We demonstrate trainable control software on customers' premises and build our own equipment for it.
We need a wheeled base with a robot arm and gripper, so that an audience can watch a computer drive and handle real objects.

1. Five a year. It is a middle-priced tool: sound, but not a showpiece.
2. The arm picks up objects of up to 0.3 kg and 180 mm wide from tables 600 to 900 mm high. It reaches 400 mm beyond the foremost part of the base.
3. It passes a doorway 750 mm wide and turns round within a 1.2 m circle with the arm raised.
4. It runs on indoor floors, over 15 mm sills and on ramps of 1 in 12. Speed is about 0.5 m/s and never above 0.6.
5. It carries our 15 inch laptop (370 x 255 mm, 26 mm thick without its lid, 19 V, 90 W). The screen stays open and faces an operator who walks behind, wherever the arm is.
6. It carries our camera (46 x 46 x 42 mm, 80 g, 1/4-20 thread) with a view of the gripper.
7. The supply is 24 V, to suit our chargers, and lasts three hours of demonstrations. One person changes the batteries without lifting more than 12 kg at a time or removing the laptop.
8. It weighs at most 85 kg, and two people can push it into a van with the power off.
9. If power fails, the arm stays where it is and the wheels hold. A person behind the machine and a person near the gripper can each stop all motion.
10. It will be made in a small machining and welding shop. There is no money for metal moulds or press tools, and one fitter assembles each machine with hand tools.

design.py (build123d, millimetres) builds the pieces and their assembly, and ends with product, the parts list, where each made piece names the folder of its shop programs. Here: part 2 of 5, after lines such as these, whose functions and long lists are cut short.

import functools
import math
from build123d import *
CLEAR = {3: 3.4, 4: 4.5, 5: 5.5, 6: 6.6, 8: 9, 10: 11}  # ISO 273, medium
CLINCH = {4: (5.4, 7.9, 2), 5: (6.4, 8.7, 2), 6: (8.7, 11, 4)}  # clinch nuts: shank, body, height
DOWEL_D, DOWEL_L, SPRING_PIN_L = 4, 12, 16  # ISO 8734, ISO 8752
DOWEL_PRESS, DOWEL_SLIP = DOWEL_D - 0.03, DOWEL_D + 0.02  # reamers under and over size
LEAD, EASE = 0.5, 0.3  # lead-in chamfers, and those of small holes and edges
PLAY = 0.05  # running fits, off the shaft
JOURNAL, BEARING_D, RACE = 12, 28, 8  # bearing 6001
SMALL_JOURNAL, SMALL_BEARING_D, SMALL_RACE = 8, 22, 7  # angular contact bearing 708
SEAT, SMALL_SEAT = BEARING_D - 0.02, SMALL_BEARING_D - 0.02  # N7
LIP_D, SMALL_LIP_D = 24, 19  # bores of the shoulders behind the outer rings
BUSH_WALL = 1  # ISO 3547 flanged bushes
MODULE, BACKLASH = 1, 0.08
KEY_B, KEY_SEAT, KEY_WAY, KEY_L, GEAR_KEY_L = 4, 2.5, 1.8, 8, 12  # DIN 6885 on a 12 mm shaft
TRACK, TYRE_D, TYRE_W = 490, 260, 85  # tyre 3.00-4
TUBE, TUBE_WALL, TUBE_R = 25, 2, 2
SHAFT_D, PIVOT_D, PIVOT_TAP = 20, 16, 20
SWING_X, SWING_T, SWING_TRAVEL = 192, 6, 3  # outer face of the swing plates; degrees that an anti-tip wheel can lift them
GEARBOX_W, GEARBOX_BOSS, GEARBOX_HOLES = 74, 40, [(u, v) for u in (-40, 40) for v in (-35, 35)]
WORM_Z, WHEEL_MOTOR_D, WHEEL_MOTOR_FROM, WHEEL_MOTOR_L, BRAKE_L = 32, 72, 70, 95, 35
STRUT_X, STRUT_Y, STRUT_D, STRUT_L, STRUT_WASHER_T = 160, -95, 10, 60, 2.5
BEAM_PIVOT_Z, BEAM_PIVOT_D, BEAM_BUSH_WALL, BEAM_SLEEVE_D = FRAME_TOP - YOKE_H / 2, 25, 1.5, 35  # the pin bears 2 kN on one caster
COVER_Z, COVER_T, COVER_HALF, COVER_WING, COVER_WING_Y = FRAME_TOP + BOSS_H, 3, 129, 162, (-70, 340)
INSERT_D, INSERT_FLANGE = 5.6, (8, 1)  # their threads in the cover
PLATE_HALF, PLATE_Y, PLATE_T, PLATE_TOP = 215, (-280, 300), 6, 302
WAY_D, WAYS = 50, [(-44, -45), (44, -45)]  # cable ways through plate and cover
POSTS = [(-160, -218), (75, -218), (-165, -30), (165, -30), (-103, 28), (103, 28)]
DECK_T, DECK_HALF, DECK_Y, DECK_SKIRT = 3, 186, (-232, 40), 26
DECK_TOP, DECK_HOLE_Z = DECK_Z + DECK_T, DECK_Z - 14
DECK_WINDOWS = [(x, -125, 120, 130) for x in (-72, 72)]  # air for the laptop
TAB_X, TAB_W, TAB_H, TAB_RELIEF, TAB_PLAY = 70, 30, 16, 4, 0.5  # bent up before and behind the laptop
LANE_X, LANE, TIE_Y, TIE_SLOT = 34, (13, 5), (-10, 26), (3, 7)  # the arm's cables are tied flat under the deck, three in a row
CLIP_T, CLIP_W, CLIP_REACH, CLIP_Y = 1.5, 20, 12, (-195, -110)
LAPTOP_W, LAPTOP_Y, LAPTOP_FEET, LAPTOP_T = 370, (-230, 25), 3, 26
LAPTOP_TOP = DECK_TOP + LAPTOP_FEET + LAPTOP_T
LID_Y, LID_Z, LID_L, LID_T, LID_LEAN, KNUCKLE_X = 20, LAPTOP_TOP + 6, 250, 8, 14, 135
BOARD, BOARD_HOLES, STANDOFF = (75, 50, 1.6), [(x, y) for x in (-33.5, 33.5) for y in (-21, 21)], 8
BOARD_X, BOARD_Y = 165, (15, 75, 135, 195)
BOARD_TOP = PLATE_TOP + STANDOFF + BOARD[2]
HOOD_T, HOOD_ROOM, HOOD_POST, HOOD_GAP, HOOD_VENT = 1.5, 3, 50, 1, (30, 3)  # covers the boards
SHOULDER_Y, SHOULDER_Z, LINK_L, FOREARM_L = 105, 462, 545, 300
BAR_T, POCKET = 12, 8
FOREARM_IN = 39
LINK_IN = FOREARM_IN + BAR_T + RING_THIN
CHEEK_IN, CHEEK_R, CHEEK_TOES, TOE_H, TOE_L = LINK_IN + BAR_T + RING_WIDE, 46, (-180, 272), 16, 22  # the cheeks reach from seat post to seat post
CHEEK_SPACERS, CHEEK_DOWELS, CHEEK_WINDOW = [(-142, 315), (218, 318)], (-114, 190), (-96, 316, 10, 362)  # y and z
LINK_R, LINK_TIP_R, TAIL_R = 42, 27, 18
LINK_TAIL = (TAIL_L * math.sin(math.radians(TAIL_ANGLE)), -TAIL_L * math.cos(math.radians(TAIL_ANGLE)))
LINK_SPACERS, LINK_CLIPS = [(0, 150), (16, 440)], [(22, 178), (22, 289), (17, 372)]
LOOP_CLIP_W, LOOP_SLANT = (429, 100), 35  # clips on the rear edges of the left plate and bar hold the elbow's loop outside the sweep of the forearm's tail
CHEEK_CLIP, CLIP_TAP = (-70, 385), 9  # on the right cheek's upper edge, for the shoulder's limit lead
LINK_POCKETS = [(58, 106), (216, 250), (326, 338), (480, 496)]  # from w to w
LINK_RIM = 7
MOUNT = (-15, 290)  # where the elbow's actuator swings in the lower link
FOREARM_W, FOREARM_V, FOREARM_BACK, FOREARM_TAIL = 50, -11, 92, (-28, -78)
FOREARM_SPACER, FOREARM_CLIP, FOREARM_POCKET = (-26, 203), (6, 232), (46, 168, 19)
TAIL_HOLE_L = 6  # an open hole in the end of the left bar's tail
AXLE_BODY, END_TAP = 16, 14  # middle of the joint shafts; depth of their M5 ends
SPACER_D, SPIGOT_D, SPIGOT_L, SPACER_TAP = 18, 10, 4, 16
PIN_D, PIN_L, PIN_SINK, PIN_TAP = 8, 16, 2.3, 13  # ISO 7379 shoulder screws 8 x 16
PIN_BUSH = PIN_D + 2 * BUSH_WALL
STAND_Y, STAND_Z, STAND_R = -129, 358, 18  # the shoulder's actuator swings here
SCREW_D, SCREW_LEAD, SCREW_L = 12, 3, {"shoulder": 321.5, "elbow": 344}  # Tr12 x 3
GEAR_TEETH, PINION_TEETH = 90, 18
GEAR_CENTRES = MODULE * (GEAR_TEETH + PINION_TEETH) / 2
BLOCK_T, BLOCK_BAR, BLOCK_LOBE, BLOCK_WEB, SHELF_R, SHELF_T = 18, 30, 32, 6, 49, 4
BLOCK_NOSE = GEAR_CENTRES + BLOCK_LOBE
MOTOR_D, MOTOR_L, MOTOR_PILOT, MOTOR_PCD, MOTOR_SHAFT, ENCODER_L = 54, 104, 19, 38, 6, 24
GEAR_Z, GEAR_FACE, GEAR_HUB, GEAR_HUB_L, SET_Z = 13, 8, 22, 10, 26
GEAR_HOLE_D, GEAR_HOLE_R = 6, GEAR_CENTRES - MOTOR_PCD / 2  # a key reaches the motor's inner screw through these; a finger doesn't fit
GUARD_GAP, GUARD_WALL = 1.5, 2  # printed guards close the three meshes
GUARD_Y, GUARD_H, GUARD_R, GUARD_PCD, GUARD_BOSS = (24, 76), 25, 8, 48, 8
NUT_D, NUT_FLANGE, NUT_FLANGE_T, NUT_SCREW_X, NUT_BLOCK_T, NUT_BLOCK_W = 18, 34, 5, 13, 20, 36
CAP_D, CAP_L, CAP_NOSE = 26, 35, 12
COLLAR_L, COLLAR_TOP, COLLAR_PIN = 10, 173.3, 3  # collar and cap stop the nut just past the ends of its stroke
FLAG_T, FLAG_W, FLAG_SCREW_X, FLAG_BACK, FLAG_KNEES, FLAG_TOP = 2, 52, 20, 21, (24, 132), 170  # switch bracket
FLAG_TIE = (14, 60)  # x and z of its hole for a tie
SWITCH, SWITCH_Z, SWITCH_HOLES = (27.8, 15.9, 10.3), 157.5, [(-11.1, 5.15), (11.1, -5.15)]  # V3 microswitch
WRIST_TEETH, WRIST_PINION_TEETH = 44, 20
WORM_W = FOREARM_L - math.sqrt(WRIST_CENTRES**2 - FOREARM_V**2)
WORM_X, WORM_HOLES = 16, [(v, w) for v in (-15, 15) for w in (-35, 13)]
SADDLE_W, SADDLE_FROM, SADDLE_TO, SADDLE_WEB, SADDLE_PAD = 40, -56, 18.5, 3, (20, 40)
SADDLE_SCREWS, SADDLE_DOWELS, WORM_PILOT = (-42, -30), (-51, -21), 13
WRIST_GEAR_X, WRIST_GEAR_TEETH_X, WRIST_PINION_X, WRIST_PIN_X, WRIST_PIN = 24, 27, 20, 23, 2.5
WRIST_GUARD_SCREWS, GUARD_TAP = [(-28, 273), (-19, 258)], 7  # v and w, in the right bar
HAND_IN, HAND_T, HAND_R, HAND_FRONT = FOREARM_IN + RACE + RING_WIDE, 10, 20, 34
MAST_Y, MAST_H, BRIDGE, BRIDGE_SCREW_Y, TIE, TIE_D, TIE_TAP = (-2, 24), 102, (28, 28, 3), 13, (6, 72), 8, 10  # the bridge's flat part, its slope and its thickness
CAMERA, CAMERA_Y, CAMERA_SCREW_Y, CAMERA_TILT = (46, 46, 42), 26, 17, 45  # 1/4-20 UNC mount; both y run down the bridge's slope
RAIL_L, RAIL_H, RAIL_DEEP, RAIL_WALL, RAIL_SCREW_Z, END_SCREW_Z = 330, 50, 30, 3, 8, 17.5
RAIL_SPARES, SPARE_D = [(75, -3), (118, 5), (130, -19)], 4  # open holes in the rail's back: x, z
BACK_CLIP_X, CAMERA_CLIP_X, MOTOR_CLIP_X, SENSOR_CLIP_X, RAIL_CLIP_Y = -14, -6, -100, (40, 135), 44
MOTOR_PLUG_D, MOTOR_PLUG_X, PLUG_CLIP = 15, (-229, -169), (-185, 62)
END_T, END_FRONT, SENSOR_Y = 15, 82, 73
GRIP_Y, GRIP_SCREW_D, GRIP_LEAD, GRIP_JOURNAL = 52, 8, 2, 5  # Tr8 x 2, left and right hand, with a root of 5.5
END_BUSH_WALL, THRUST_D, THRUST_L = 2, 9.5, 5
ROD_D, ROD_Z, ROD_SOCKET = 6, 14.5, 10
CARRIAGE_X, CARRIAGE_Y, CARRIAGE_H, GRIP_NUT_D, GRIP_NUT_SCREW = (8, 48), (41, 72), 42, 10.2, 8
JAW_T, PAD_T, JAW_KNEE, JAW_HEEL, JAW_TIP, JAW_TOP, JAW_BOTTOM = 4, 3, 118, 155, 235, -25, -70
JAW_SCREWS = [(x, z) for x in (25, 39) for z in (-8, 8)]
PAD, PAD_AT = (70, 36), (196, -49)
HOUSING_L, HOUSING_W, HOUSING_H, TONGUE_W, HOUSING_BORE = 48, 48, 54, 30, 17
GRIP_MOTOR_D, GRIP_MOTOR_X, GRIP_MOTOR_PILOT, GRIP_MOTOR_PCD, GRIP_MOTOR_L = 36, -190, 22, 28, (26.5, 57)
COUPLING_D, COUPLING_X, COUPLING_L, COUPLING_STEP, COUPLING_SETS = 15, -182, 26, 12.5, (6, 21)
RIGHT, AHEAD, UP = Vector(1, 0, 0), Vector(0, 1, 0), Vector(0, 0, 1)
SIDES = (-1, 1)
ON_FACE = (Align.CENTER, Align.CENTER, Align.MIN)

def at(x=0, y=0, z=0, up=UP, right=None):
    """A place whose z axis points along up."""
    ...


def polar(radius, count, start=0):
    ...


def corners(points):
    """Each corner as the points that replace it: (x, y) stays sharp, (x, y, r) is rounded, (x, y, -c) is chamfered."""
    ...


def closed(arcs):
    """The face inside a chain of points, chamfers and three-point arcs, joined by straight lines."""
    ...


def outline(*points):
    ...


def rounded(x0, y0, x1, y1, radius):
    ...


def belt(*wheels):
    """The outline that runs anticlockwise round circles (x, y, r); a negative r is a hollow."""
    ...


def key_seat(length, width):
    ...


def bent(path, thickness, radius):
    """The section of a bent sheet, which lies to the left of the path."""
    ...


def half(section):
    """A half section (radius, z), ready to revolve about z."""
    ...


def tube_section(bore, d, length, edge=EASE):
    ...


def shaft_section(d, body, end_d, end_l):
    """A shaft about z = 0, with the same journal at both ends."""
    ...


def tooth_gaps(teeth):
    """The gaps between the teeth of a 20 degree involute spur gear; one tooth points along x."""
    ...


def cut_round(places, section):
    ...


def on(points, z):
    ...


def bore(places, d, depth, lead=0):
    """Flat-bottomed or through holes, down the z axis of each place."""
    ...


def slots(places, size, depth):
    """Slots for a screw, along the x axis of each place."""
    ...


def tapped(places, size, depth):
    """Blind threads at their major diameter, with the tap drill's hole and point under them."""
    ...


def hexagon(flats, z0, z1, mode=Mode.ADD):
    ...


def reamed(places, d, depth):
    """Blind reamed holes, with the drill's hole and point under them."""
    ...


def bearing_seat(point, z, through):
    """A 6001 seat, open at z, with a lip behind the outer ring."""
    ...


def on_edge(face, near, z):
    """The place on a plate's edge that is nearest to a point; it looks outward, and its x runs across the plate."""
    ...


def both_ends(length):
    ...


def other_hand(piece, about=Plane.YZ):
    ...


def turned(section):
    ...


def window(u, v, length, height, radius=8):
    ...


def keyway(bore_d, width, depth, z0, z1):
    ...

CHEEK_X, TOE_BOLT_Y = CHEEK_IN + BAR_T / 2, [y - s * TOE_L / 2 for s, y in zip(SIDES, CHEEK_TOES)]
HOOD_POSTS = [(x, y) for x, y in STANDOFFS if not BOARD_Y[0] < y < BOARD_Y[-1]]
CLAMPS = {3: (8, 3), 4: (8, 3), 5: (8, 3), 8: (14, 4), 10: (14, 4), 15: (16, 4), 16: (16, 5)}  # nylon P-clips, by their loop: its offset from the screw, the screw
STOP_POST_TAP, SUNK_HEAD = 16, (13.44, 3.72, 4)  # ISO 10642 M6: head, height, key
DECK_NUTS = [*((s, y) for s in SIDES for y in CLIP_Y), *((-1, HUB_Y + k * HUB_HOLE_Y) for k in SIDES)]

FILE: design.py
def make_deck():
    """Its skirts are the rack's side rails, and its four tabs hold the laptop fore and aft; the top face lies on z = 0."""
    with BuildPart() as part:
        section = bent([(DECK_HALF, -DECK_SKIRT), (DECK_HALF, 0), (-DECK_HALF, 0), (-DECK_HALF, -DECK_SKIRT)], DECK_T, DECK_T)
        extrude(Plane.XZ.offset(-DECK_Y[1]) * section, DECK_Y[1] - DECK_Y[0])
        extrude([window(*w) for w in DECK_WINDOWS], -DECK_T, mode=Mode.SUBTRACT)
        extrude([window(s * LANE_X + k * (LANE[0] + TIE_SLOT[0]) / 2, y, *TIE_SLOT, 1) for s in SIDES for k in SIDES for y in TIE_Y], -DECK_T, mode=Mode.SUBTRACT)
        for end, y in zip(SIDES, LAPTOP_Y):
            root, depth = y + end * (TAB_PLAY - 2 * DECK_T), 2 * TAB_H
            path = [(root, -DECK_T), (y + end * (TAB_PLAY + DECK_T), -DECK_T), (y + end * (TAB_PLAY + DECK_T), TAB_H)]
            extrude([window(s * TAB_X, root + end * depth / 2, TAB_W + 2 * TAB_RELIEF, depth, 1) for s in SIDES], -DECK_T, mode=Mode.SUBTRACT)
            extrude([Plane.YZ.offset(s * TAB_X) * bent(path[::end], DECK_T, DECK_T) for s in SIDES], TAB_W / 2, both=True)
        bore(on(POSTS, 0), CLEAR[5], DECK_T)
        bore([at(s * DECK_HALF, y, DECK_HOLE_Z - DECK_TOP, s * RIGHT) for s, y in DECK_NUTS], CLINCH[4][0], DECK_T)
    return part.part


CLIP_H, CLIP_FOOT = LAPTOP_TOP + CLIP_T - DECK_HOLE_Z, 8


def make_laptop_clip():
    """Is pressed down on the laptop, against its rubber feet, before its screw is tightened."""
    with BuildPart() as part:
        extrude(Plane.XZ * bent([(CLIP_T, -CLIP_FOOT), (CLIP_T, CLIP_H), (-CLIP_REACH, CLIP_H)], CLIP_T, CLIP_T), CLIP_W / 2, both=True)
        slots([at(CLIP_T, 0, 0, RIGHT, UP)], 4, CLIP_T)
    return part.part


def make_servo_board():
    """One for each arm motor: H-bridge, controller, regulator and RS-485 port"""
    with BuildPart() as part:
        Box(*BOARD, align=ON_FACE)
        bore(on(BOARD_HOLES, BOARD[2]), 3.2, BOARD[2])
    return part.part


HOOD_HALF, HOOD_H = BOARD[0] / 2 + HOOD_ROOM + HOOD_T, BOARD_TOP + HOOD_POST + HOOD_T - PLATE_TOP - HOOD_GAP
HOOD_Y = BOARD_Y[0] - BOARD[1] / 2 - HOOD_ROOM, BOARD_Y[-1] + BOARD[1] / 2


def make_board_hood():
    """Its rear end, under the deck, is open for the leads."""
    front = HOOD_Y[1] + HOOD_ROOM + HOOD_T
    with BuildPart() as part:
        section = bent([(HOOD_HALF, -HOOD_H), (HOOD_HALF, 0), (-HOOD_HALF, 0), (-HOOD_HALF, -HOOD_H)], HOOD_T, HOOD_T)
        extrude(Plane.XZ.offset(-HOOD_Y[1]) * section, HOOD_Y[1] - HOOD_Y[0])
        extrude(Plane.YZ * bent([(front, -HOOD_H), (front, 0), (HOOD_Y[1], 0)], HOOD_T, HOOD_T), HOOD_HALF - 2 * HOOD_T - LEAD, both=True)
        extrude([Plane.YZ * window(y, z, *HOOD_VENT, 1) for y in BOARD_Y for z in (-16, -24, -32)], HOOD_HALF, both=True, mode=Mode.SUBTRACT)
        bore([at(x - BOARD_X, y) for x, y in HOOD_POSTS], CLEAR[3], HOOD_T)
    return part.part


# ================================================================ arm
# A cheek is drawn as it stands, seen from the right: its x forward, its y up, from the floor under the drive axle.
CHEEK_AXIS, CHEEK_STAND, TOE_TOP = (SHOULDER_Y, SHOULDER_Z), (STAND_Y, STAND_Z), PLATE_TOP + TOE_H
DOWEL_HOLE = DOWEL_L / 2 + LEAD


def cheek_outline():
    (rear, front), r, throat = CHEEK_TOES, 2, 12
    return belt((rear + r, PLATE_TOP + r, r), (front - r, PLATE_TOP + r, r), (front - r, TOE_TOP - r, r), (front - TOE_L, TOE_TOP + throat, -throat), (*CHEEK_AXIS, CHEEK_R),
                (0, 420, -30), (*CHEEK_STAND, STAND_R), (rear + TOE_L - 3, TOE_TOP + throat, -throat), (rear + r, TOE_TOP - r, r))


def cheek_window():
    return rounded(*CHEEK_WINDOW, 12)


def cheek_pocket():
    return belt((50, 338, 26), (178, 338, 26), (112, 410, 26))


def toe_holes(hand):
    return [at(hand * y, TOE_TOP, BAR_T / 2, AHEAD) for y in TOE_BOLT_Y]


def foot_dowels(hand):
    return [at(hand * y, PLATE_TOP, BAR_T / 2, -AHEAD) for y in CHEEK_DOWELS]


@functools.cache
def make_left_shoulder_cheek():
    """Carries the shoulder's bearing and the actuator's pivot in one piece, so that the screw's force never reaches the base plate.

    It is closed where the crank sweeps."""
    with BuildPart() as part:
        extrude(cheek_outline(), BAR_T)
        extrude(cheek_window(), BAR_T, mode=Mode.SUBTRACT)
        extrude(Pos(0, 0, BAR_T) * cheek_pocket(), -POCKET, mode=Mode.SUBTRACT)
        bearing_seat(CHEEK_AXIS, BAR_T, BAR_T)
        bore(on([CHEEK_STAND], BAR_T), PIN_BUSH, BAR_T, EASE)
        bore(on(CHEEK_SPACERS, BAR_T), SPIGOT_D, SPIGOT_L + LEAD, EASE)
        bore(on(CHEEK_SPACERS, BAR_T), CLEAR[6], BAR_T)
        bore(toe_holes(1), CLEAR[6], TOE_H)
    return part.part


CHEEK_CLIP_HOLE = on_edge(cheek_outline().mirror(Plane.YZ), (-CHEEK_CLIP[0], CHEEK_CLIP[1]), BAR_T / 2)


def make_right_shoulder_cheek():
    """Two dowels in its foot place it on the base plate; the spacers place the left one."""
    with BuildPart() as part:
        add(other_hand(make_left_shoulder_cheek()))
        reamed(foot_dowels(-1), DOWEL_PRESS, DOWEL_L / 2)
        tapped([CHEEK_CLIP_HOLE], 3, CLIP_TAP)
    return part.part


def link_outline():
    return belt((0, LINK_L, LINK_TIP_R), (0, 0, LINK_R), (*LINK_TAIL, TAIL_R), (LINK_R + 29.5, 18, -30))


def link_pockets():
    radius = lambda w: LINK_R - (LINK_R - LINK_TIP_R) * w / LINK_L - LINK_RIM
    return [belt((0, w0, radius(w0)), (0, w1, radius(w1))) for w0, w1 in LINK_POCKETS]


@functools.cache
def link_plate():
    """The inner face, with all seats and pockets, is on top."""
    with BuildPart() as part:
        extrude(link_outline(), BAR_T)
        extrude([Pos(0, 0, BAR_T) * face for face in link_pockets()], -POCKET, mode=Mode.SUBTRACT)
        bore([at(z=BAR_T)], JOURNAL, BAR_T, LEAD)
        bearing_seat((0, LINK_L), BAR_T, BAR_T)
        bore(on([LINK_TAIL, MOUNT], BAR_T), PIN_BUSH, BAR_T, EASE)
        bore(on(LINK_SPACERS, BAR_T), SPIGOT_D, SPIGOT_L + LEAD, EASE)
        bore(on(LINK_SPACERS, BAR_T), CLEAR[6], BAR_T)
        bore(on(LINK_CLIPS, BAR_T), 4, BAR_T)
    return part.part


LINK_LOOP_HOLE = on_edge(link_outline(), (-LINK_R, LOOP_CLIP_W[0]), BAR_T / 2)


def make_left_link_plate():
    with BuildPart() as part:
        add(link_plate())
        tapped([LINK_LOOP_HOLE], 4, CLIP_TAP)
    return part.part


def make_right_link_plate():
    return other_hand(link_plate())


WRIST_AT = (FOREARM_V, FOREARM_L)
SADDLE_HOLES, BAR_DOWELS = ([(0, WORM_W + w) for w in ws] for ws in (SADDLE_SCREWS, SADDLE_DOWELS))


def forearm_outline():
    v0, v1, tip = FOREARM_V - FOREARM_W / 2, FOREARM_V + FOREARM_W / 2, FOREARM_L + FOREARM_W / 2
    return closed([*corners([(v0, tip), (v0, -FOREARM_BACK, 2), (v1, -FOREARM_BACK, 2), (v1, tip)])[1:3], [Vector(v1, FOREARM_L), Vector(FOREARM_V, tip), Vector(v0, FOREARM_L)]])


def forearm_pocket():
    w0, w1, r = FOREARM_POCKET
    return belt((FOREARM_V, w0, r), (FOREARM_V, w1, r))


def forearm_bar(holes, d):
    with BuildPart() as part:
        extrude(forearm_outline(), BAR_T)
        extrude(Pos(0, 0, BAR_T) * forearm_pocket(), -POCKET, mode=Mode.SUBTRACT)
        bore([at(z=BAR_T)], JOURNAL, BAR_T, LEAD)
        bearing_seat(WRIST_AT, BAR_T, BAR_T)
        bore(on([FOREARM_TAIL], BAR_T), PIN_BUSH, BAR_T, EASE)
        bore(on([FOREARM_SPACER], BAR_T), SPIGOT_D, SPIGOT_L + LEAD, EASE)
        bore(on([FOREARM_SPACER], BAR_T), CLEAR[6], BAR_T)
        bore(on(holes, BAR_T), d, BAR_T)
    return part.part


FOREARM_RIM = FOREARM_W / 2 - FOREARM_POCKET[2]
FOREARM_LOOP_HOLE = on_edge(forearm_outline(), (-FOREARM_W, LOOP_CLIP_W[1]), BAR_T / 2 + 1)
TAIL_HOLE = at(FOREARM_V, -FOREARM_BACK, BAR_T / 2, -AHEAD)


def make_left_forearm_bar():
    with BuildPart() as part:
        add(forearm_bar([FOREARM_CLIP], 4))
        bore([FOREARM_LOOP_HOLE], 4, FOREARM_RIM)
        cut_round([TAIL_HOLE], [(0, 0), (0, -TAIL_HOLE_L - 0.3 * SPARE_D), (SPARE_D / 2, -TAIL_HOLE_L), (SPARE_D / 2, 0)])
    return part.part


def make_right_forearm_bar():
    with BuildPart() as part:
        add(forearm_bar(SADDLE_HOLES, CLEAR[5]))
        reamed(on(BAR_DOWELS, BAR_T), DOWEL_SLIP, DOWEL_HOLE)
        tapped(on(WRIST_GUARD_SCREWS, BAR_T), 3, GUARD_TAP)
    return other_hand(part.part)


SHAFT_SHORT = 0.8  # a shaft ends this far inside what its end screw clamps
SHOULDER_END, ELBOW_END, WRIST_END = (x - SHAFT_SHORT for x in (CHEEK_IN + RACE, LINK_IN + RACE, HAND_IN + HAND_T))
SHOULDER_SHAFT = shaft_section(AXLE_BODY, 2 * LINK_IN, JOURNAL, SHOULDER_END - LINK_IN)
ELBOW_SHAFT = shaft_section(AXLE_BODY, 2 * FOREARM_IN, JOURNAL, ELBOW_END - FOREARM_IN)
WRIST_SHAFT = [(0, -WRIST_END), (JOURNAL / 2, -WRIST_END, -LEAD), (JOURNAL / 2, -FOREARM_IN), (AXLE_BODY / 2, -FOREARM_IN, -EASE),
               (AXLE_BODY / 2, WRIST_GEAR_X, -EASE), (JOURNAL / 2, WRIST_GEAR_X), (JOURNAL / 2, WRIST_END, -LEAD), (0, WRIST_END)]
CHEEK_KEY_X = HAND_IN + KEY_L / 2 + LEAD
WRIST_KEYS = [(at(JOURNAL / 2 - KEY_SEAT, 0, z, RIGHT, UP), length) for z, length in ((-CHEEK_KEY_X, KEY_L), (CHEEK_KEY_X, KEY_L), ((WRIST_GEAR_X + FOREARM_IN) / 2, GEAR_KEY_L))]
CHEEK_SPACER = shaft_section(SPACER_D, 2 * CHEEK_IN, SPIGOT_D - PLAY, SPIGOT_L)
LINK_SPACER = shaft_section(SPACER_D, 2 * LINK_IN, SPIGOT_D - PLAY, SPIGOT_L)
FOREARM_SPACER_SECTION = shaft_section(SPACER_D, 2 * FOREARM_IN, SPIGOT_D - PLAY, SPIGOT_L)
TIE_ROD = [(0, -HAND_IN), (TIE_D / 2, -HAND_IN, -EASE), (TIE_D / 2, HAND_IN, -EASE), (0, HAND_IN)]


def tapped_shaft(section, size, depth):
    with BuildPart() as part:
        revolve(half(section), Axis.Z)
        tapped(both_ends(2 * section[-1][1]), size, depth)
    return part.part


def make_shoulder_shaft():
    return tapped_shaft(SHOULDER_SHAFT, 5, END_TAP)


def make_elbow_shaft():
    return tapped_shaft(ELBOW_SHAFT, 5, END_TAP)


def make_wrist_shaft():
    with BuildPart() as part:
        add(tapped_shaft(WRIST_SHAFT, 5, END_TAP))
        extrude([place * key_seat(length, KEY_B) for place, length in WRIST_KEYS], KEY_B, mode=Mode.SUBTRACT)
    return part.part


def make_cheek_spacer():
    return tapped_shaft(CHEEK_SPACER, 6, SPACER_TAP)


def make_link_spacer():
    return tapped_shaft(LINK_SPACER, 6, SPACER_TAP)


def make_forearm_spacer():
    return tapped_shaft(FOREARM_SPACER_SECTION, 6, SPACER_TAP)


def make_tie_rod():
    return tapped_shaft(TIE_ROD, 4, TIE_TAP)


# ---------------------------------------------------------------- screw actuator
BASE_HALF, WIDE_HALF, NARROW_HALF = (x - BUSH_WALL - 0.1 for x in (CHEEK_IN, LINK_IN, FOREARM_IN))
BLOCK_HALF = {"shoulder": BASE_HALF, "elbow": WIDE_HALF}
MOTOR_SCREWS = [(x, GEAR_CENTRES + y) for x, y in polar(MOTOR_PCD / 2, 4)]
GUARD_SCREWS = [(x, GEAR_CENTRES + y) for x, y in polar(GUARD_PCD / 2, 4, 45)[:2]]
MOTOR_FACE, MOTOR_WELL = BLOCK_T / 2 - BLOCK_WEB, MOTOR_D + 1
FLAG_SCREWS = [at(s * FLAG_SCREW_X, BLOCK_NOSE, 0, AHEAD) for s in SIDES]
FLAG_TAP, NUT_TAP = 8, 9


def trunnions(reach):
    return [at(s * reach, 0, 0, s * RIGHT) for s in SIDES]


def pin_seats(reach):
    """Shoulder screws sink into the block, so that their shoulders take the shear."""
    bore(trunnions(reach), PIN_D, PIN_SINK)
    tapped(trunnions(reach - PIN_SINK), 6, PIN_TAP)


def swing_block_outline(reach):
    right = [(reach - 3, 3 - BLOCK_BAR / 2, 3), (reach - 3, BLOCK_BAR / 2 - 3, 3), (BLOCK_LOBE + 8, BLOCK_BAR / 2 + 8, -8), (BLOCK_LOBE - 5, BLOCK_NOSE - 5, 5)]
    return belt((0, 0, SHELF_R), *right, *((-x, y, r) for x, y, r in right[::-1]))


def shelf_room(reach):
    """What is milled away behind the round shelf."""
    return rounded(-reach - 12, -SHELF_R - 12, reach + 12, -BLOCK_BAR / 2, 10)


def swing_block(reach):
    """Carries the lead screw's bearings and the motor, and swings on two shoulder screws; a round shelf closes the gear's back."""
    with BuildPart() as part:
        extrude(swing_block_outline(reach), BLOCK_T / 2, both=True)
        extrude(Pos(0, 0, -BLOCK_T / 2) * shelf_room(reach), BLOCK_T - SHELF_T, mode=Mode.SUBTRACT)
        bore(both_ends(BLOCK_T), SMALL_SEAT, SMALL_RACE, LEAD)
        bore([at(z=BLOCK_T / 2)], SMALL_LIP_D, BLOCK_T)
        bore([at(0, GEAR_CENTRES, -BLOCK_T / 2, -UP)], MOTOR_WELL, BLOCK_T - BLOCK_WEB)
        bore(on([(0, GEAR_CENTRES)], BLOCK_T / 2), MOTOR_PILOT + PLAY, BLOCK_WEB)
        bore(on(MOTOR_SCREWS, BLOCK_T / 2), CLEAR[4], BLOCK_WEB)
        bore(on(GUARD_SCREWS, BLOCK_T / 2), 3, BLOCK_WEB)
        pin_seats(reach)
        tapped(FLAG_SCREWS, 4, FLAG_TAP)
    return part.part


def make_swing_block():
    return swing_block(WIDE_HALF)


def make_shoulder_swing_block():
    return swing_block(BASE_HALF)


NUT_SCREWS = [(s * NUT_SCREW_X, 0) for s in SIDES]


def nut_block_outline(reach):
    return rounded(-reach, -NUT_BLOCK_W / 2, reach, NUT_BLOCK_W / 2, 3)


def nut_block(reach):
    with BuildPart() as part:
        extrude(nut_block_outline(reach), NUT_BLOCK_T / 2, both=True)
        bore([at(z=NUT_BLOCK_T / 2)], NUT_D + PLAY, NUT_BLOCK_T, LEAD)
        tapped(on(NUT_SCREWS, NUT_BLOCK_T / 2), 4, NUT_TAP)
        pin_seats(reach)
    return part.part


def make_shoulder_nut_block():
    return nut_block(WIDE_HALF)


def make_elbow_nut_block():
    return nut_block(NARROW_HALF)


def tip_r(teeth):
    return MODULE * (teeth + 2) / 2


GEAR_TOP = GEAR_Z + GEAR_FACE + GEAR_HUB_L
SCREW_GEAR = [(SMALL_JOURNAL / 2, BLOCK_T / 2, -EASE), (SCREW_D / 2, BLOCK_T / 2), (SCREW_D / 2, GEAR_Z), (tip_r(GEAR_TEETH), GEAR_Z, -EASE), (tip_r(GEAR_TEETH), GEAR_Z + GEAR_FACE, -EASE),
              (GEAR_HUB / 2, GEAR_Z + GEAR_FACE), (GEAR_HUB / 2, GEAR_TOP, -LEAD), (SMALL_JOURNAL / 2, GEAR_TOP, -EASE)]
PINION_HUB, PINION_Z = 15, (GEAR_Z - 1, GEAR_Z + GEAR_FACE + 1, GEAR_TOP - 1)
SCREW_PINION = [(MOTOR_SHAFT / 2, PINION_Z[0], -EASE), (tip_r(PINION_TEETH), PINION_Z[0], -EASE), (tip_r(PINION_TEETH), PINION_Z[1], -EASE), (PINION_HUB / 2, PINION_Z[1]),
                (PINION_HUB / 2, PINION_Z[2], -LEAD), (MOTOR_SHAFT / 2, PINION_Z[2], -EASE)]
WRIST_GEAR = [(JOURNAL / 2, WRIST_GEAR_X, -EASE), (SPACER_D / 2, WRIST_GEAR_X, -EASE), (SPACER_D / 2, WRIST_GEAR_TEETH_X), (tip_r(WRIST_TEETH), WRIST_GEAR_TEETH_X, -EASE),
              (tip_r(WRIST_TEETH), WRIST_GEAR_TEETH_X + GEAR_FACE, -EASE), (SPACER_D / 2, WRIST_GEAR_TEETH_X + GEAR_FACE), (SPACER_D / 2, FOREARM_IN, -EASE), (JOURNAL / 2, FOREARM_IN, -EASE)]
WRIST_PINION_HUB, WRIST_PINION_Z = 17, (WRIST_PINION_X, WRIST_GEAR_TEETH_X - 1, WRIST_GEAR_TEETH_X + GEAR_FACE + 1)
WRIST_PINION = [(SMALL_JOURNAL / 2, WRIST_PINION_Z[0], -EASE), (WRIST_PINION_HUB / 2, WRIST_PINION_Z[0], -EASE), (WRIST_PINION_HUB / 2, WRIST_PINION_Z[1]),
                (tip_r(WRIST_PINION_TEETH), WRIST_PINION_Z[1], -EASE), (tip_r(WRIST_PINION_TEETH), WRIST_PINION_Z[2], -EASE), (SMALL_JOURNAL / 2, WRIST_PINION_Z[2], -EASE)]
GEAR_HOLES = polar(GEAR_HOLE_R, 6)
SCREW_CAP = [(CLEAR[5] / 2, 0), (NUT_D / 2, 0, -1), (NUT_D / 2, CAP_NOSE), (CAP_D / 2, CAP_NOSE, -2), (CAP_D / 2, CAP_L, -6), (CLEAR[5] / 2, CAP_L)]
STOP_COLLAR = tube_section(SCREW_D, NUT_D, COLLAR_L)


def cut_teeth(teeth, z0, z1):
    extrude([Pos(0, 0, z0) * gap for gap in tooth_gaps(teeth)], z1 - z0, UP, mode=Mode.SUBTRACT)


def on_hub(hub, *heights):
    return [at(hub / 2, 0, z, RIGHT) for z in heights]


def set_screw_hole(hub, z, size):
    bore(on_hub(hub, z), size, hub / 2)


def make_screw_gear():
    with BuildPart() as part:
        revolve(half(SCREW_GEAR), Axis.Z)
        bore(on(GEAR_HOLES, GEAR_Z + GEAR_FACE), GEAR_HOLE_D, GEAR_FACE)
        set_screw_hole(GEAR_HUB, SET_Z, 4)
        cut_teeth(GEAR_TEETH, GEAR_Z, GEAR_Z + GEAR_FACE)
    return part.part


def make_screw_pinion():
    with BuildPart() as part:
        revolve(half(SCREW_PINION), Axis.Z)
        set_screw_hole(PINION_HUB, SET_Z, 3)
        cut_teeth(PINION_TEETH, *PINION_Z[:2])
    return part.part


GUARD_TOP = BLOCK_T / 2 + GUARD_H


def make_mesh_guard():
    """Stands on the swing block over pinion and mesh; the gear runs in through a slit that no finger enters, and its far side stays open"""
    foot = Pos(0, 0, BLOCK_T / 2)
    plan = lambda less: rounded(less - BLOCK_LOBE, GUARD_Y[0] + less, BLOCK_LOBE - less, GUARD_Y[1] - less, GUARD_R - less)
    with BuildPart() as part:
        extrude(foot * plan(0), GUARD_H)
        extrude(foot * plan(GUARD_WALL), GUARD_H - GUARD_WALL, mode=Mode.SUBTRACT)
        with Locations(on(GUARD_SCREWS, BLOCK_T / 2)):
            Cylinder(GUARD_BOSS / 2, GUARD_H, align=ON_FACE)
        with Locations(foot):
            Cylinder(tip_r(GEAR_TEETH) + GUARD_GAP, GEAR_Z + GEAR_FACE + GUARD_GAP - BLOCK_T / 2, align=ON_FACE, mode=Mode.SUBTRACT)
        with Locations(on(MOTOR_SCREWS, BLOCK_T / 2)):
            Cylinder(BUTTON_HEADS[4][0] / 2 + LEAD, BUTTON_HEADS[4][1] + LEAD, align=ON_FACE, mode=Mode.SUBTRACT)
        bore(on(GUARD_SCREWS, GUARD_TOP), CLEAR[3], GUARD_H)
    return part.part


def make_screw_cap():
    """Its nose meets the nut's flange: the shoulder then stands at 5 degrees, short of the open lid."""
    return turned(SCREW_CAP)


def make_stop_collar():
    """Is pinned to the screw and stops the nut while the switch's lever has 2 mm left"""
    with BuildPart() as part:
        revolve(half(STOP_COLLAR), Axis.Z)
        bore(on_hub(NUT_D, COLLAR_L / 2), COLLAR_PIN, NUT_D)
    return part.part


FLAG_PATH = [(BLOCK_NOSE + FLAG_T, -BLOCK_T / 2), (BLOCK_NOSE + FLAG_T, FLAG_KNEES[0]), (FLAG_BACK + FLAG_T, FLAG_KNEES[1]), (FLAG_BACK + FLAG_T, FLAG_TOP)]
FLAG_HOLES = [(x, SWITCH_Z + z) for x, z in SWITCH_HOLES]


def flag_tie():
    """The tie's hole, on the outside of the slanted part; y runs down the slope."""
    knee, bend = (Vector(0, *corner) for corner in FLAG_PATH[1:3])
    return at(*(knee + (bend - knee) * (FLAG_TIE[1] - knee.Z) / (bend - knee).Z + RIGHT * FLAG_TIE[0]), (bend - knee).cross(RIGHT), RIGHT)


def make_switch_bracket():
    """The nut block opens the switch at the short end of the stroke, ahead of the collar; the slots set the point."""
    with BuildPart() as part:
        extrude(Plane.YZ * bent(FLAG_PATH, FLAG_T, FLAG_T), FLAG_W / 2, both=True)
        slots([at(s * FLAG_SCREW_X, BLOCK_NOSE + FLAG_T, 0, AHEAD, UP) for s in SIDES], 4, FLAG_T)
        bore([at(x, FLAG_BACK + FLAG_T, z, AHEAD) for x, z in FLAG_HOLES], CLEAR[3], FLAG_T)
        bore([flag_tie()], SPARE_D, FLAG_T)
    return part.part


# ---------------------------------------------------------------- wrist and gripper
SADDLE_H, SADDLE_TAP = FOREARM_IN - WORM_X, 10


def saddle_outline():
    return rounded(-SADDLE_W / 2, SADDLE_FROM, SADDLE_W / 2, SADDLE_TO, 3)


def saddle_pad():
    return rounded(-SADDLE_PAD[0] / 2, SADDLE_FROM, SADDLE_PAD[0] / 2, SADDLE_FROM + SADDLE_PAD[1], 3)


def make_wrist_saddle():
    """Holds the worm gearmotor off the right forearm bar; its pilot and two dowels set the mesh"""
    with BuildPart() as part:
        extrude(saddle_outline(), SADDLE_WEB)
        extrude(saddle_pad(), SADDLE_H)
        bore([at(up=-UP)], WORM_PILOT + PLAY, SADDLE_WEB, EASE)
        bore(on(WORM_HOLES, SADDLE_WEB), CLEAR[4], SADDLE_WEB)
        tapped([at(0, w, SADDLE_H) for w in SADDLE_SCREWS], 5, SADDLE_TAP)
        reamed([at(0, w, SADDLE_H) for w in SADDLE_DOWELS], DOWEL_PRESS, DOWEL_L / 2)
    return part.part


def make_wrist_gear():
    with BuildPart() as part:
        revolve(half(WRIST_GEAR), Axis.Z)
        keyway(JOURNAL, KEY_B, KEY_WAY, WRIST_GEAR_X, FOREARM_IN)
        cut_teeth(WRIST_TEETH, WRIST_GEAR_TEETH_X, WRIST_GEAR_TEETH_X + GEAR_FACE)
    return part.part

def make_wrist_pinion():
    with BuildPart() as part:
        revolve(half(WRIST_PINION), Axis.Z)
        bore(on_hub(WRIST_PINION_HUB, WRIST_PIN_X), WRIST_PIN, WRIST_PINION_HUB)
        cut_teeth(WRIST_PINION_TEETH, *WRIST_PINION_Z[1:])
    return part.part


WRIST_GUARD_H = FOREARM_IN - WRIST_GEAR_X


def make_wrist_guard():
    """A cup over gear and pinion; the right bar closes its mouth, and the saddle the hole through which the pinion comes in"""
    gear, pinion = (*WRIST_AT, tip_r(WRIST_TEETH) + GUARD_GAP), (0, WORM_W, tip_r(WRIST_PINION_TEETH) + GUARD_GAP)
    walls = [(v, w, r + GUARD_GAP) for v, w, r in (pinion, gear)]
    with BuildPart() as part:
        extrude(belt(*walls, *((v, w, GUARD_BOSS / 2) for v, w in WRIST_GUARD_SCREWS)), WRIST_GUARD_H)
        for (v, w, r), depth in ((gear, WRIST_GUARD_H - GUARD_GAP), (pinion, WRIST_GUARD_H)):
            bore([at(v, w, WRIST_GUARD_H)], 2 * r, depth)
        bore(on([WRIST_AT], WRIST_GUARD_H), SPACER_D + 2 * GUARD_GAP, WRIST_GUARD_H)
        bore(on(WRIST_GUARD_SCREWS, WRIST_GUARD_H), CLEAR[3], WRIST_GUARD_H)
    return part.part


HAND_EDGE_HOLES = [*(at(HAND_FRONT, s * RAIL_SCREW_Z, HAND_T / 2, RIGHT) for s in SIDES), at(BRIDGE_SCREW_Y, MAST_H, HAND_T / 2, AHEAD)]
HAND_TAP = 11


def hand_outline():
    low, high = -RAIL_H / 2, RAIL_H / 2
    return outline((HAND_FRONT, low), (HAND_FRONT, high, 2), (MAST_Y[1], high, 7), (MAST_Y[1], MAST_H), (MAST_Y[0], MAST_H), (MAST_Y[0], 34, 15), (-HAND_R, 12, 18), (-HAND_R, low, 24))


def make_wrist_cheek():
    """Carries the gripper's rail and rises as one upright of the camera bridge."""
    with BuildPart() as part:
        extrude(hand_outline(), HAND_T)
        bore([at(z=HAND_T)], JOURNAL, HAND_T, EASE)
        keyway(JOURNAL, KEY_B, KEY_WAY, 0, HAND_T)
        bore(on([TIE], HAND_T), CLEAR[4], HAND_T)
        tapped(HAND_EDGE_HOLES, 4, HAND_TAP)
    return part.part


HAND_X = HAND_IN + HAND_T / 2
BRIDGE_HOLES = [(s * HAND_X, BRIDGE_SCREW_Y - MAST_Y[0]) for s in SIDES]
BRIDGE_SLOPE = Pos(0, BRIDGE[0], 0) * Rot(-CAMERA_TILT, 0, 0)
CAMERA_SEAT = BRIDGE_SLOPE * at(0, CAMERA_SCREW_Y, BRIDGE[2], -UP, -RIGHT)


def make_bridge():
    """Lies on both uprights with its flat part; the camera stands on its slope and looks down at the pads."""
    flat, slope, t = BRIDGE
    tip = (BRIDGE_SLOPE * Pos(0, slope, 0)).position
    with BuildPart() as part:
        extrude(Plane.YZ * bent([(0, 0), (flat, 0), (tip.Y, tip.Z)], t, t), HAND_IN + HAND_T, both=True)
        bore(on(BRIDGE_HOLES, t), CLEAR[4], t)
        bore([CAMERA_SEAT * Pos(0, 0, t)], 6.8, t)
    return part.part


END_X, END_H = RAIL_L / 2 - END_T, RAIL_H - 2 * RAIL_WALL - 0.2
RAIL_FLOOR = HAND_FRONT + RAIL_WALL
RAIL_HOLES = [(s * x, k * z) for x, z in ((HAND_X, RAIL_SCREW_Z), (END_X + END_T / 2, END_SCREW_Z)) for s in SIDES for k in SIDES]
# the clips' screws, in the rail's own frame, whose y points down; each x points to the clip's loop
RAIL_BACK_CLIP = at(BACK_CLIP_X, 0, 0, -UP, -RIGHT)
RAIL_CLIPS = [at(x, s * RAIL_H / 2, RAIL_CLIP_Y - HAND_FRONT, s * AHEAD, UP) for x, s in ((CAMERA_CLIP_X, -1), (MOTOR_CLIP_X, 1), *((x, 1) for x in SENSOR_CLIP_X))]


def make_gripper_rail():
    """Channel section along x, with its back on z = 0."""
    w, h, t = RAIL_H / 2, RAIL_DEEP, RAIL_WALL
    with BuildPart() as part:
        extrude(Plane.YZ * outline((-w, 0), (w, 0), (w, h), (w - t, h), (w - t, t), (t - w, t), (t - w, h), (-w, h)), RAIL_L / 2, both=True)
        bore(on(RAIL_HOLES, t), CLEAR[4], t)
        bore([at(x, -z, t) for x, z in RAIL_SPARES], SPARE_D, t)
        bore([RAIL_BACK_CLIP], 4, t)
        bore(RAIL_CLIPS, 3, t)
    return part.part


# The end block, the motor housing and the carriages lie along z, on the gripper's screw; their x points forward.
RODS = [(0, s * ROD_Z) for s in SIDES]
END_BACK, END_TAP_DEPTH = RAIL_FLOOR - GRIP_Y, 10
END_SCREWS = [at(END_BACK, s * END_SCREW_Z, -END_T / 2, -RIGHT) for s in SIDES]
GRIP_MOTOR_SCREWS = polar(GRIP_MOTOR_PCD / 2, 4, 45)
HOUSING_FACE, HOUSING_WEB, HOUSING_WELL, HOUSING_PILOT, HOUSING_SINK, KEYHOLE_D = END_X + GRIP_MOTOR_X, 6, GRIP_MOTOR_D + 0.5, (GRIP_MOTOR_PILOT + 0.1, 3), 6.2, 5
HOUSING_KEYHOLE = at(END_BACK + TONGUE_W, 0, END_X + COUPLING_X + COUPLING_SETS[1], RIGHT)
HOUSING_CLIP = at(PLUG_CLIP[1] - GRIP_Y, -HOUSING_H / 2, END_X + PLUG_CLIP[0], -AHEAD, -RIGHT)


def end_outline(front):
    return rounded(END_BACK, -END_H / 2, front, END_H / 2, 1)


def make_end_block():
    with BuildPart() as part:
        extrude(end_outline(END_FRONT - GRIP_Y), -END_T)
        bore([at()], GRIP_JOURNAL + 2 * END_BUSH_WALL, END_T, LEAD)
        reamed(on(RODS, 0), ROD_D, ROD_SOCKET)
        bore([at(SENSOR_Y - GRIP_Y)], 8, END_T)  # M8 x 1, for the home sensor; it is set 0.5 off the open jaw's flange
        tapped(END_SCREWS, 4, END_TAP_DEPTH)
    return part.part


def housing_outline():
    return rounded(-HOUSING_W / 2, -HOUSING_H / 2, HOUSING_W / 2, HOUSING_H / 2, 2)


def make_motor_housing():
    """Its tongue closes the rail's left end."""
    far = at(z=-END_T - HOUSING_L, up=-UP)
    with BuildPart() as part:
        extrude(Pos(0, 0, -END_T) * housing_outline(), -HOUSING_L)
        extrude(end_outline(END_BACK + TONGUE_W), -END_T)
        bore([far], HOUSING_WELL, END_T + HOUSING_L + HOUSING_FACE, LEAD)
        bore([at(z=HOUSING_FACE, up=-UP)], *HOUSING_PILOT)
        bore([at()], HOUSING_BORE, -HOUSING_FACE)
        bore(on(GRIP_MOTOR_SCREWS, 0), HOUSING_SINK, -HOUSING_FACE - HOUSING_WEB)
        bore(on(GRIP_MOTOR_SCREWS, 0), CLEAR[3], -HOUSING_FACE)
        reamed(on(RODS, 0), ROD_D, ROD_SOCKET)
        bore([HOUSING_KEYHOLE], KEYHOLE_D, TONGUE_W / 2)  # a key reaches the coupling here
        tapped([HOUSING_CLIP], 4, CLIP_TAP)
        tapped(END_SCREWS, 4, END_TAP_DEPTH)
    return part.part


CARRIAGE_L = CARRIAGE_X[1] - CARRIAGE_X[0]
CARRIAGE_NUT_SCREWS = [(s * GRIP_NUT_SCREW, 0) for s in SIDES]
CARRIAGE_JAW_SCREWS = [at(CARRIAGE_Y[1] - GRIP_Y, z, CARRIAGE_X[0] - x, RIGHT) for x, z in JAW_SCREWS]
CARRIAGE_TAP, ROD_PLAY = 10, 0.1


def carriage_outline():
    return rounded(CARRIAGE_Y[0] - GRIP_Y, -CARRIAGE_H / 2, CARRIAGE_Y[1] - GRIP_Y, CARRIAGE_H / 2, 2)


def make_carriage():
    with BuildPart() as part:
        extrude(carriage_outline(), -CARRIAGE_L)
        bore([at()], GRIP_NUT_D + ROD_PLAY, CARRIAGE_L, EASE)
        bore(on(RODS, 0), ROD_D + ROD_PLAY, CARRIAGE_L, EASE)
        tapped(on(CARRIAGE_NUT_SCREWS, 0), 3, CARRIAGE_TAP)
        tapped(CARRIAGE_JAW_SCREWS, 4, CARRIAGE_TAP)
    return part.part


COUPLING, THRUST_COLLAR = tube_section(GRIP_JOURNAL, COUPLING_D, COUPLING_L), tube_section(GRIP_JOURNAL, THRUST_D, THRUST_L)
THRUST_X = END_X - END_BUSH_WALL - 0.1 - THRUST_L


def make_thrust_collar():
    """Is bonded against the thread's cut end, and turns a whole face to the bush"""
    return turned(THRUST_COLLAR)


def make_coupling():
    with BuildPart() as part:
        revolve(half(COUPLING), Axis.Z)
        reamed([at(up=-UP)], SMALL_JOURNAL, COUPLING_STEP)
        for z in COUPLING_SETS:
            set_screw_hole(COUPLING_D, z, 3)
    return part.part


def jaw_blade(root):
    h = CARRIAGE_H / 2
    return outline((root, h), (root, -h), (JAW_KNEE, -h, 10), (JAW_HEEL, JAW_BOTTOM, 10), (JAW_TIP, JAW_BOTTOM, 6), (JAW_TIP, JAW_TOP, 6), (JAW_KNEE, h, 10))


@functools.cache
def make_right_jaw():
    """Drawn shut, in the gripper's frame."""
    with BuildPart() as part:
        extrude(bent([(PAD_T, JAW_TIP + 1), (PAD_T, CARRIAGE_Y[1]), (CARRIAGE_X[1], CARRIAGE_Y[1])], JAW_T, JAW_T), JAW_TIP, both=True)
        extrude(Plane.YZ * jaw_blade(CARRIAGE_Y[1] - 1), 2 * CARRIAGE_X[1], mode=Mode.INTERSECT)
        bore([at(x, CARRIAGE_Y[1] + JAW_T, z, AHEAD) for x, z in JAW_SCREWS], CLEAR[4], JAW_T)
    return part.part


def make_left_jaw():
    return other_hand(make_right_jaw())


def make_jaw_pad():
    with BuildPart() as part:
        extrude(window(0, 0, *PAD, 4), PAD_T)
    return part.part


# ================================================================ standard parts
# Screws in metal that have no lock nut are fitted with medium thread locker.
CAP_HEADS = {3: (5.5, 3, 2.5), 4: (7, 4, 3), 5: (8.5, 5, 4), 6: (10, 6, 5), 8: (13, 8, 6)}  # ISO 4762: head, height, key
BUTTON_HEADS = {3: (5.7, 1.65, 2), 4: (7.6, 2.2, 2.5), 5: (9.5, 2.75, 3)}  # ISO 7380
HEXAGONS = {3: (5.5, 2, 2.4, 4), 4: (7, 2.8, 3.2, 5), 6: (10, 4, 5.2, 7), 8: (13, 5.3, 6.8, 9.2), 10: (16, 6.4, 8.4, 11.4)}  # flats, bolt head, nut, lock nut
WASHERS = {8: (8.4, 16, 1.6), 10: (10.5, 20, 2)}  # ISO 7089
SOFT_WASHER = (4.3, 12, 1)  # rubber: spares the formed ABS, whose wall varies
LARGE_WASHER, SHAFT_WASHER = (10.5, 30, STRUT_WASHER_T), (5.3, 15, 2)  # M10 ISO 7093, M5 DIN 7349
THICK_WASHER, TAIL_WASHER = (8.4, 23, 4), (8.4, 15, 1.6)  # M8: DIN 6340, DIN 433
BEAM_WASHER = (11, 34, 3)  # M10 DIN 440
BUSHES = {BEAM_PIVOT_D: (16.5, 35, BEAM_BUSH_WALL), PIVOT_D: (12, 24, BUSH_WALL), PIN_D: (9.5, 15, BUSH_WALL), GRIP_JOURNAL: (8, 13, END_BUSH_WALL)}  # length, flange, wall
SHOULDER_SCREWS = {PIN_D: (PIN_L, 6, 11, 13, 5.5), STRUT_D: (STRUT_L, 8, 13, 16, 7)}  # ISO 7379: shoulder, thread, its length, head, height
BEARINGS = {6001: (JOURNAL, 17.1, BEARING_D, RACE), 708: (SMALL_JOURNAL, 12.5, SMALL_BEARING_D, SMALL_RACE)}  # bore, inner ring, outside, width
CLIP_BAND, TIE_W, SMALL_TIE_W = 1.2, 4.8, 2.5  # of P-clips and ties
GROMMET_BORE, GROMMET_LIP = 43, 2


def shank(d, length):
    return [(0, -length), (d / 2, -length, -0.1 * d), (d / 2, 0)]


def make_cap_screw(size, length):
    d, h, key = CAP_HEADS[size]
    with BuildPart() as part:
        revolve(half([*shank(size, length), (d / 2, 0), (d / 2, h, -0.1 * size), (0, h)]), Axis.Z)
        hexagon(key, 0.45 * h, h, Mode.SUBTRACT)
    return part.part


def make_button_screw(size, length):
    d, h, key = BUTTON_HEADS[size]
    dome = [Vector(d / 2, 0.15 * h), Vector(0.38 * d, 0.65 * h), Vector(0.2 * d, h)]
    with BuildPart() as part:
        revolve(Plane.XZ * closed([*corners([*shank(size, length), (d / 2, 0)]), dome, [Vector(0, h)]]), Axis.Z)
        hexagon(key, 0.4 * h, h, Mode.SUBTRACT)
    return part.part


def make_sunk_screw(size, length):
    """The origin lies on the head's top."""
    d, h, key = SUNK_HEAD
    with BuildPart() as part:
        revolve(half([*shank(size, length)[:2], (size / 2, -h), (d / 2, 0), (0, 0)]), Axis.Z)
        hexagon(key, -0.7 * h, 0, Mode.SUBTRACT)
    return part.part


def make_hex_bolt(size, length):
    with BuildPart() as part:
        revolve(half([*shank(size, length), (0, 0)]), Axis.Z)
        hexagon(HEXAGONS[size][0], 0, HEXAGONS[size][1])
    return part.part


def make_set_screw(size, length):
    with BuildPart() as part:
        revolve(half([*shank(size, length), (0, 0)]), Axis.Z)
        hexagon(size / 2, -0.4 * length, 0, Mode.SUBTRACT)
    return part.part


def make_lock_nut(size):
    flats, _, nut, height = HEXAGONS[size]
    with BuildPart() as part:
        hexagon(flats, 0, nut)
        revolve(half([(0, nut), (0.47 * flats, nut), (0.4 * flats, height), (0, height)]), Axis.Z)
        bore([at(z=height)], size, height)
    return part.part


def make_thin_nut(size, pitch):
    with BuildPart() as part:
        hexagon(HEXAGONS[size][0], 0, size / 2)
        bore([at(z=size)], size, size)
    return part.part


def make_washer(hole, d, t):
    return turned([(hole / 2, 0), (d / 2, 0), (d / 2, t), (hole / 2, t)])


def flanged_nut(size, shank_d, shank_l, body, height):
    return turned([(size / 2, -shank_l), (shank_d / 2, -shank_l), (shank_d / 2, 0), (body / 2, 0), (body / 2, height), (size / 2, height)])


def make_clinch_nut(size):
    return flanged_nut(size, CLINCH[size][0], 0.9, *CLINCH[size][1:])


def make_insert():
    return flanged_nut(4, INSERT_D, COVER_T, *INSERT_FLANGE)


def make_bush(d):
    length, flange, wall = BUSHES[d]
    return turned([(d / 2, wall - length), (d / 2 + wall, wall - length, -0.3), (d / 2 + wall, 0), (flange / 2, 0), (flange / 2, wall), (d / 2, wall, -0.3)])


def make_spring_pin(d):
    """About its middle, as driven in."""
    with BuildPart() as part:
        Cylinder(d / 2, SPRING_PIN_L)
        chamfer(part.edges().filter_by(GeomType.CIRCLE), 0.1 * d)
        Cylinder(0.3 * d, SPRING_PIN_L, mode=Mode.SUBTRACT)
        Box(d, 0.12 * d, SPRING_PIN_L, align=(Align.MIN, Align.CENTER, Align.CENTER), mode=Mode.SUBTRACT)
    return part.part


def make_shoulder_screw(d):
    """The origin lies on the shoulder's end, where the thread begins."""
    length, size, thread, head, height = SHOULDER_SCREWS[d]
    r, top = d / 2 - PLAY / 2, length + height
    with BuildPart() as part:
        revolve(half([*shank(size, thread), (r, 0), (r, length), (head / 2, length), (head / 2, top, -LEAD), (0, top)]), Axis.Z)
        hexagon(d / 2, top - 0.6 * height, top, Mode.SUBTRACT)
    return part.part


def make_inner_ring(number):
    hole, land, _, width = BEARINGS[number]
    return make_washer(hole, land, width)


def make_outer_ring(number):
    """With its two seals, which lie a little back."""
    _, land, d, width = BEARINGS[number]
    r, rim = land / 2 + PLAY, d / 2 - 1.6
    return turned([(r, 0.3), (rim, 0.3), (rim, 0), (d / 2, 0), (d / 2, width), (rim, width), (rim, width - 0.3), (r, width - 0.3)])


def make_key(width, length):
    with BuildPart() as part:
        extrude(key_seat(length, width), width)
    return part.part


def make_standoff(height):
    with BuildPart() as part:
        revolve(half([*shank(3, PLATE_T), (0, 0)]), Axis.Z)
        hexagon(HEXAGONS[3][0], 0, height)
        bore([at(z=height)], 3, PLATE_T)
    return part.part


def make_tube_plug():
    """Its head lies on the tube's end, at z = 0."""
    inside, head, shank = TUBE - 2 * TUBE_WALL, 3, 12
    with BuildPart() as part:
        extrude(window(0, 0, TUBE, TUBE, TUBE_R), head)
        with BuildSketch():
            Rectangle(inside, inside)
            Rectangle(inside - head, inside - head, mode=Mode.SUBTRACT)
        extrude(amount=-shank)
    return part.part


def make_grommet():
    r, lip = WAY_D / 2, WAY_D / 2 + GROMMET_LIP
    under = -PLATE_T - GROMMET_LIP
    return turned([(GROMMET_BORE / 2, under, 1), (lip, under, 1), (lip, -PLATE_T), (r, -PLATE_T), (r, 0), (lip, 0), (lip, GROMMET_LIP, 1), (GROMMET_BORE / 2, GROMMET_LIP, 1)])


def make_tie(w, h, cable=0, width=TIE_W):
    """Drawn tight round a section w x h, and round a cable on its side toward x; its lock is left out"""
    bulge = [(w / 2 + cable, s * cable / 2, cable / 2) for s in SIDES] if cable else []
    inside = outline((-w / 2, h / 2), (-w / 2, -h / 2), (w / 2, -h / 2), *bulge, (w / 2, h / 2)).outer_wire()
    with BuildPart() as part:
        extrude(Face(inside.offset_2d(CLIP_BAND), [inside]), width / 2, both=True)
    return part.part


def make_p_clip(loop):
    """The screw stands on the origin, the loop toward x."""
    r, (offset, size) = loop / 2 + CLIP_BAND, CLAMPS[loop]
    with BuildPart() as part:
        with BuildSketch(Plane.XZ):
            with Locations((-size - 1, 0)):
                Rectangle(offset + size + 1, 2 * CLIP_BAND, align=Align.MIN)
            with Locations((offset, r + 0.05)):
                Circle(r)
                Circle(loop / 2, mode=Mode.SUBTRACT)
        extrude(amount=size + 1, both=True)
        bore([at(z=2 * CLIP_BAND)], CLEAR[size], 2 * CLIP_BAND)
    return part.part


@functools.cache
def standard(designation):
    """The model of a screw, nut or washer, from a name such as ISO4762 M6x16."""
    norm, sizes = designation.split()
    makers = {"ISO4762": make_cap_screw, "ISO7380": make_button_screw, "ISO4017": make_hex_bolt, "ISO4026": make_set_screw, "ISO10511": make_lock_nut,
              "ISO10642": make_sunk_screw, "ISO4035": make_thin_nut, "CLINCH": make_clinch_nut, "ISO7089": lambda size: make_washer(*WASHERS[size])}
    return makers[norm](*map(int, sizes[1:].split("x")))


# ================================================================ bought units
FLAT = 0.5  # depth of the flats that set screws bear on; 1 on the gearmotors' shafts
GEARBOX_L, GEARBOX_LOW, GEARBOX_HIGH, GEARBOX_TAP, AXLE_COLLAR, AXLE_IN, AXLE_TAP = 104, -47, 60, 14, 22, 95, 22
AXLE_KEY_L, AXLE_KEY_Z = 25, -20
SOCKET, SOCKET_H = (12, 10), 6  # keyed sockets on the bought boxes
SMALL_TYRE, SLEEVE_OD = 26, 12
MOTOR_TAP, MOTOR_SHAFT_L = 8, 27
WORM_BOX, WORM_NOSE, WORM_CAN, WORM_SHAFT_L = (40, 58, 33), 18, (31.5, 62), 16
GRIP_SHAFT_L, GRIP_PILOT_L, GRIP_MOTOR_TAP, GRIP_NUT = 20, 2.5, 7, (22, 3.5, 12)
SCREW_TAIL, SENSOR_L, SENSOR_PROUD, CAMERA_THREAD = 22, 42, 1.5, (6.35, 1.27, 6)
KEYBOARD, KEYBOARD_Y, KEY_PITCH, SCREEN, SCREEN_W, SCREEN_ROOM = (15, 6), -62, 19, (332, 208, 3), 131, 1.5
KNOB_X, KNOB_TOP, STOP_HEAD, STOP_TRAVEL, BUTTON_X = 36, 103, 40, 4, 24
LEVER_L, LEVER_W, LEVER_T, LEVER_PIN, LEVER_SWING, PEG_D, PEG_R = 75, 10, 4, 12, 35, 5, 20  # brake release
WEBCAM, WEBCAM_W, BEZEL = (30, 10, 1), LID_L - 7, 1.5  # the bezel is bevelled round the screen


def flat_on(d, depth, z0, z1):
    with Locations((d / 2 - depth, 0, z0)):
        Box(d, d, z1 - z0, align=(Align.MIN, Align.CENTER, Align.MIN), mode=Mode.SUBTRACT)


def sockets(places):
    with Locations(places):
        Box(*SOCKET, SOCKET_H, align=ON_FACE)


def rod(d, z0, z1, edge=LEAD):
    return [(0, z0), (d / 2, z0, -edge), (d / 2, z1, -edge), (0, z1)]


def make_rod(d, z0, z1):
    return turned(rod(d, z0, z1))


WHEEL_MOTOR = at(-GEARBOX_W / 2, 0, WORM_Z, AHEAD)
WHEEL_MOTOR_END = WHEEL_MOTOR_FROM + WHEEL_MOTOR_L
WHEEL_MOTOR_SOCKET = at(-GEARBOX_W / 2, WHEEL_MOTOR_END - SOCKET[0], WORM_Z + WHEEL_MOTOR_D / 2 - 1)
LEVER_Y = WHEEL_MOTOR_END + BRAKE_L + LEVER_T / 2 + 0.1
GEARBOX_THREADS = [at(0, u, v, RIGHT) for u, v in GEARBOX_HOLES]


@functools.cache
def make_right_gearmotor():
    """Gearbox, motor, brake and encoder."""
    r = WHEEL_MOTOR_D / 2
    motor = [(0, 0), (r - 12, 0), (r - 12, WHEEL_MOTOR_FROM - 8), (r, WHEEL_MOTOR_FROM), (r, WHEEL_MOTOR_END, -1), (r - 5, WHEEL_MOTOR_END), (r - 5, WHEEL_MOTOR_END + BRAKE_L, 5), (0, WHEEL_MOTOR_END + BRAKE_L)]
    with BuildPart() as part:
        extrude(Plane.YZ * rounded(-GEARBOX_L / 2, GEARBOX_LOW, GEARBOX_L / 2, GEARBOX_HIGH, 12), -GEARBOX_W)
        add(WHEEL_MOTOR * turned(motor))
        add(at(up=RIGHT) * make_rod(GEARBOX_BOSS, -1, SWING_T))
        sockets([WHEEL_MOTOR_SOCKET])
        tail, aside = at(-GEARBOX_W / 2, LEVER_Y, WORM_Z, -AHEAD, RIGHT), math.degrees(math.asin((LEVER_W + PEG_D) / 2 / PEG_R))
        add(tail * make_rod(LEVER_PIN - 2 * PLAY, -LEVER_T, LEVER_T))
        add(tail * make_rod(LEVER_PIN + 6, -LEVER_T, -LEVER_T / 2 - 0.1))
        add([tail * Rot(0, 0, a) * Pos(PEG_R, 0, 0) * make_rod(PEG_D, -LEVER_T / 2, LEVER_T) for a in (-aside, LEVER_SWING + aside)])  # the lever's stops
        bore([at(SWING_T, 0, 0, RIGHT)], AXLE_COLLAR + 2 * PLAY, SWING_X + AXLE_IN - TRACK / 2 + PLAY)
        bore(GEARBOX_THREADS, 6, GEARBOX_TAP)
    return part.part


def make_left_gearmotor():
    return other_hand(make_right_gearmotor())
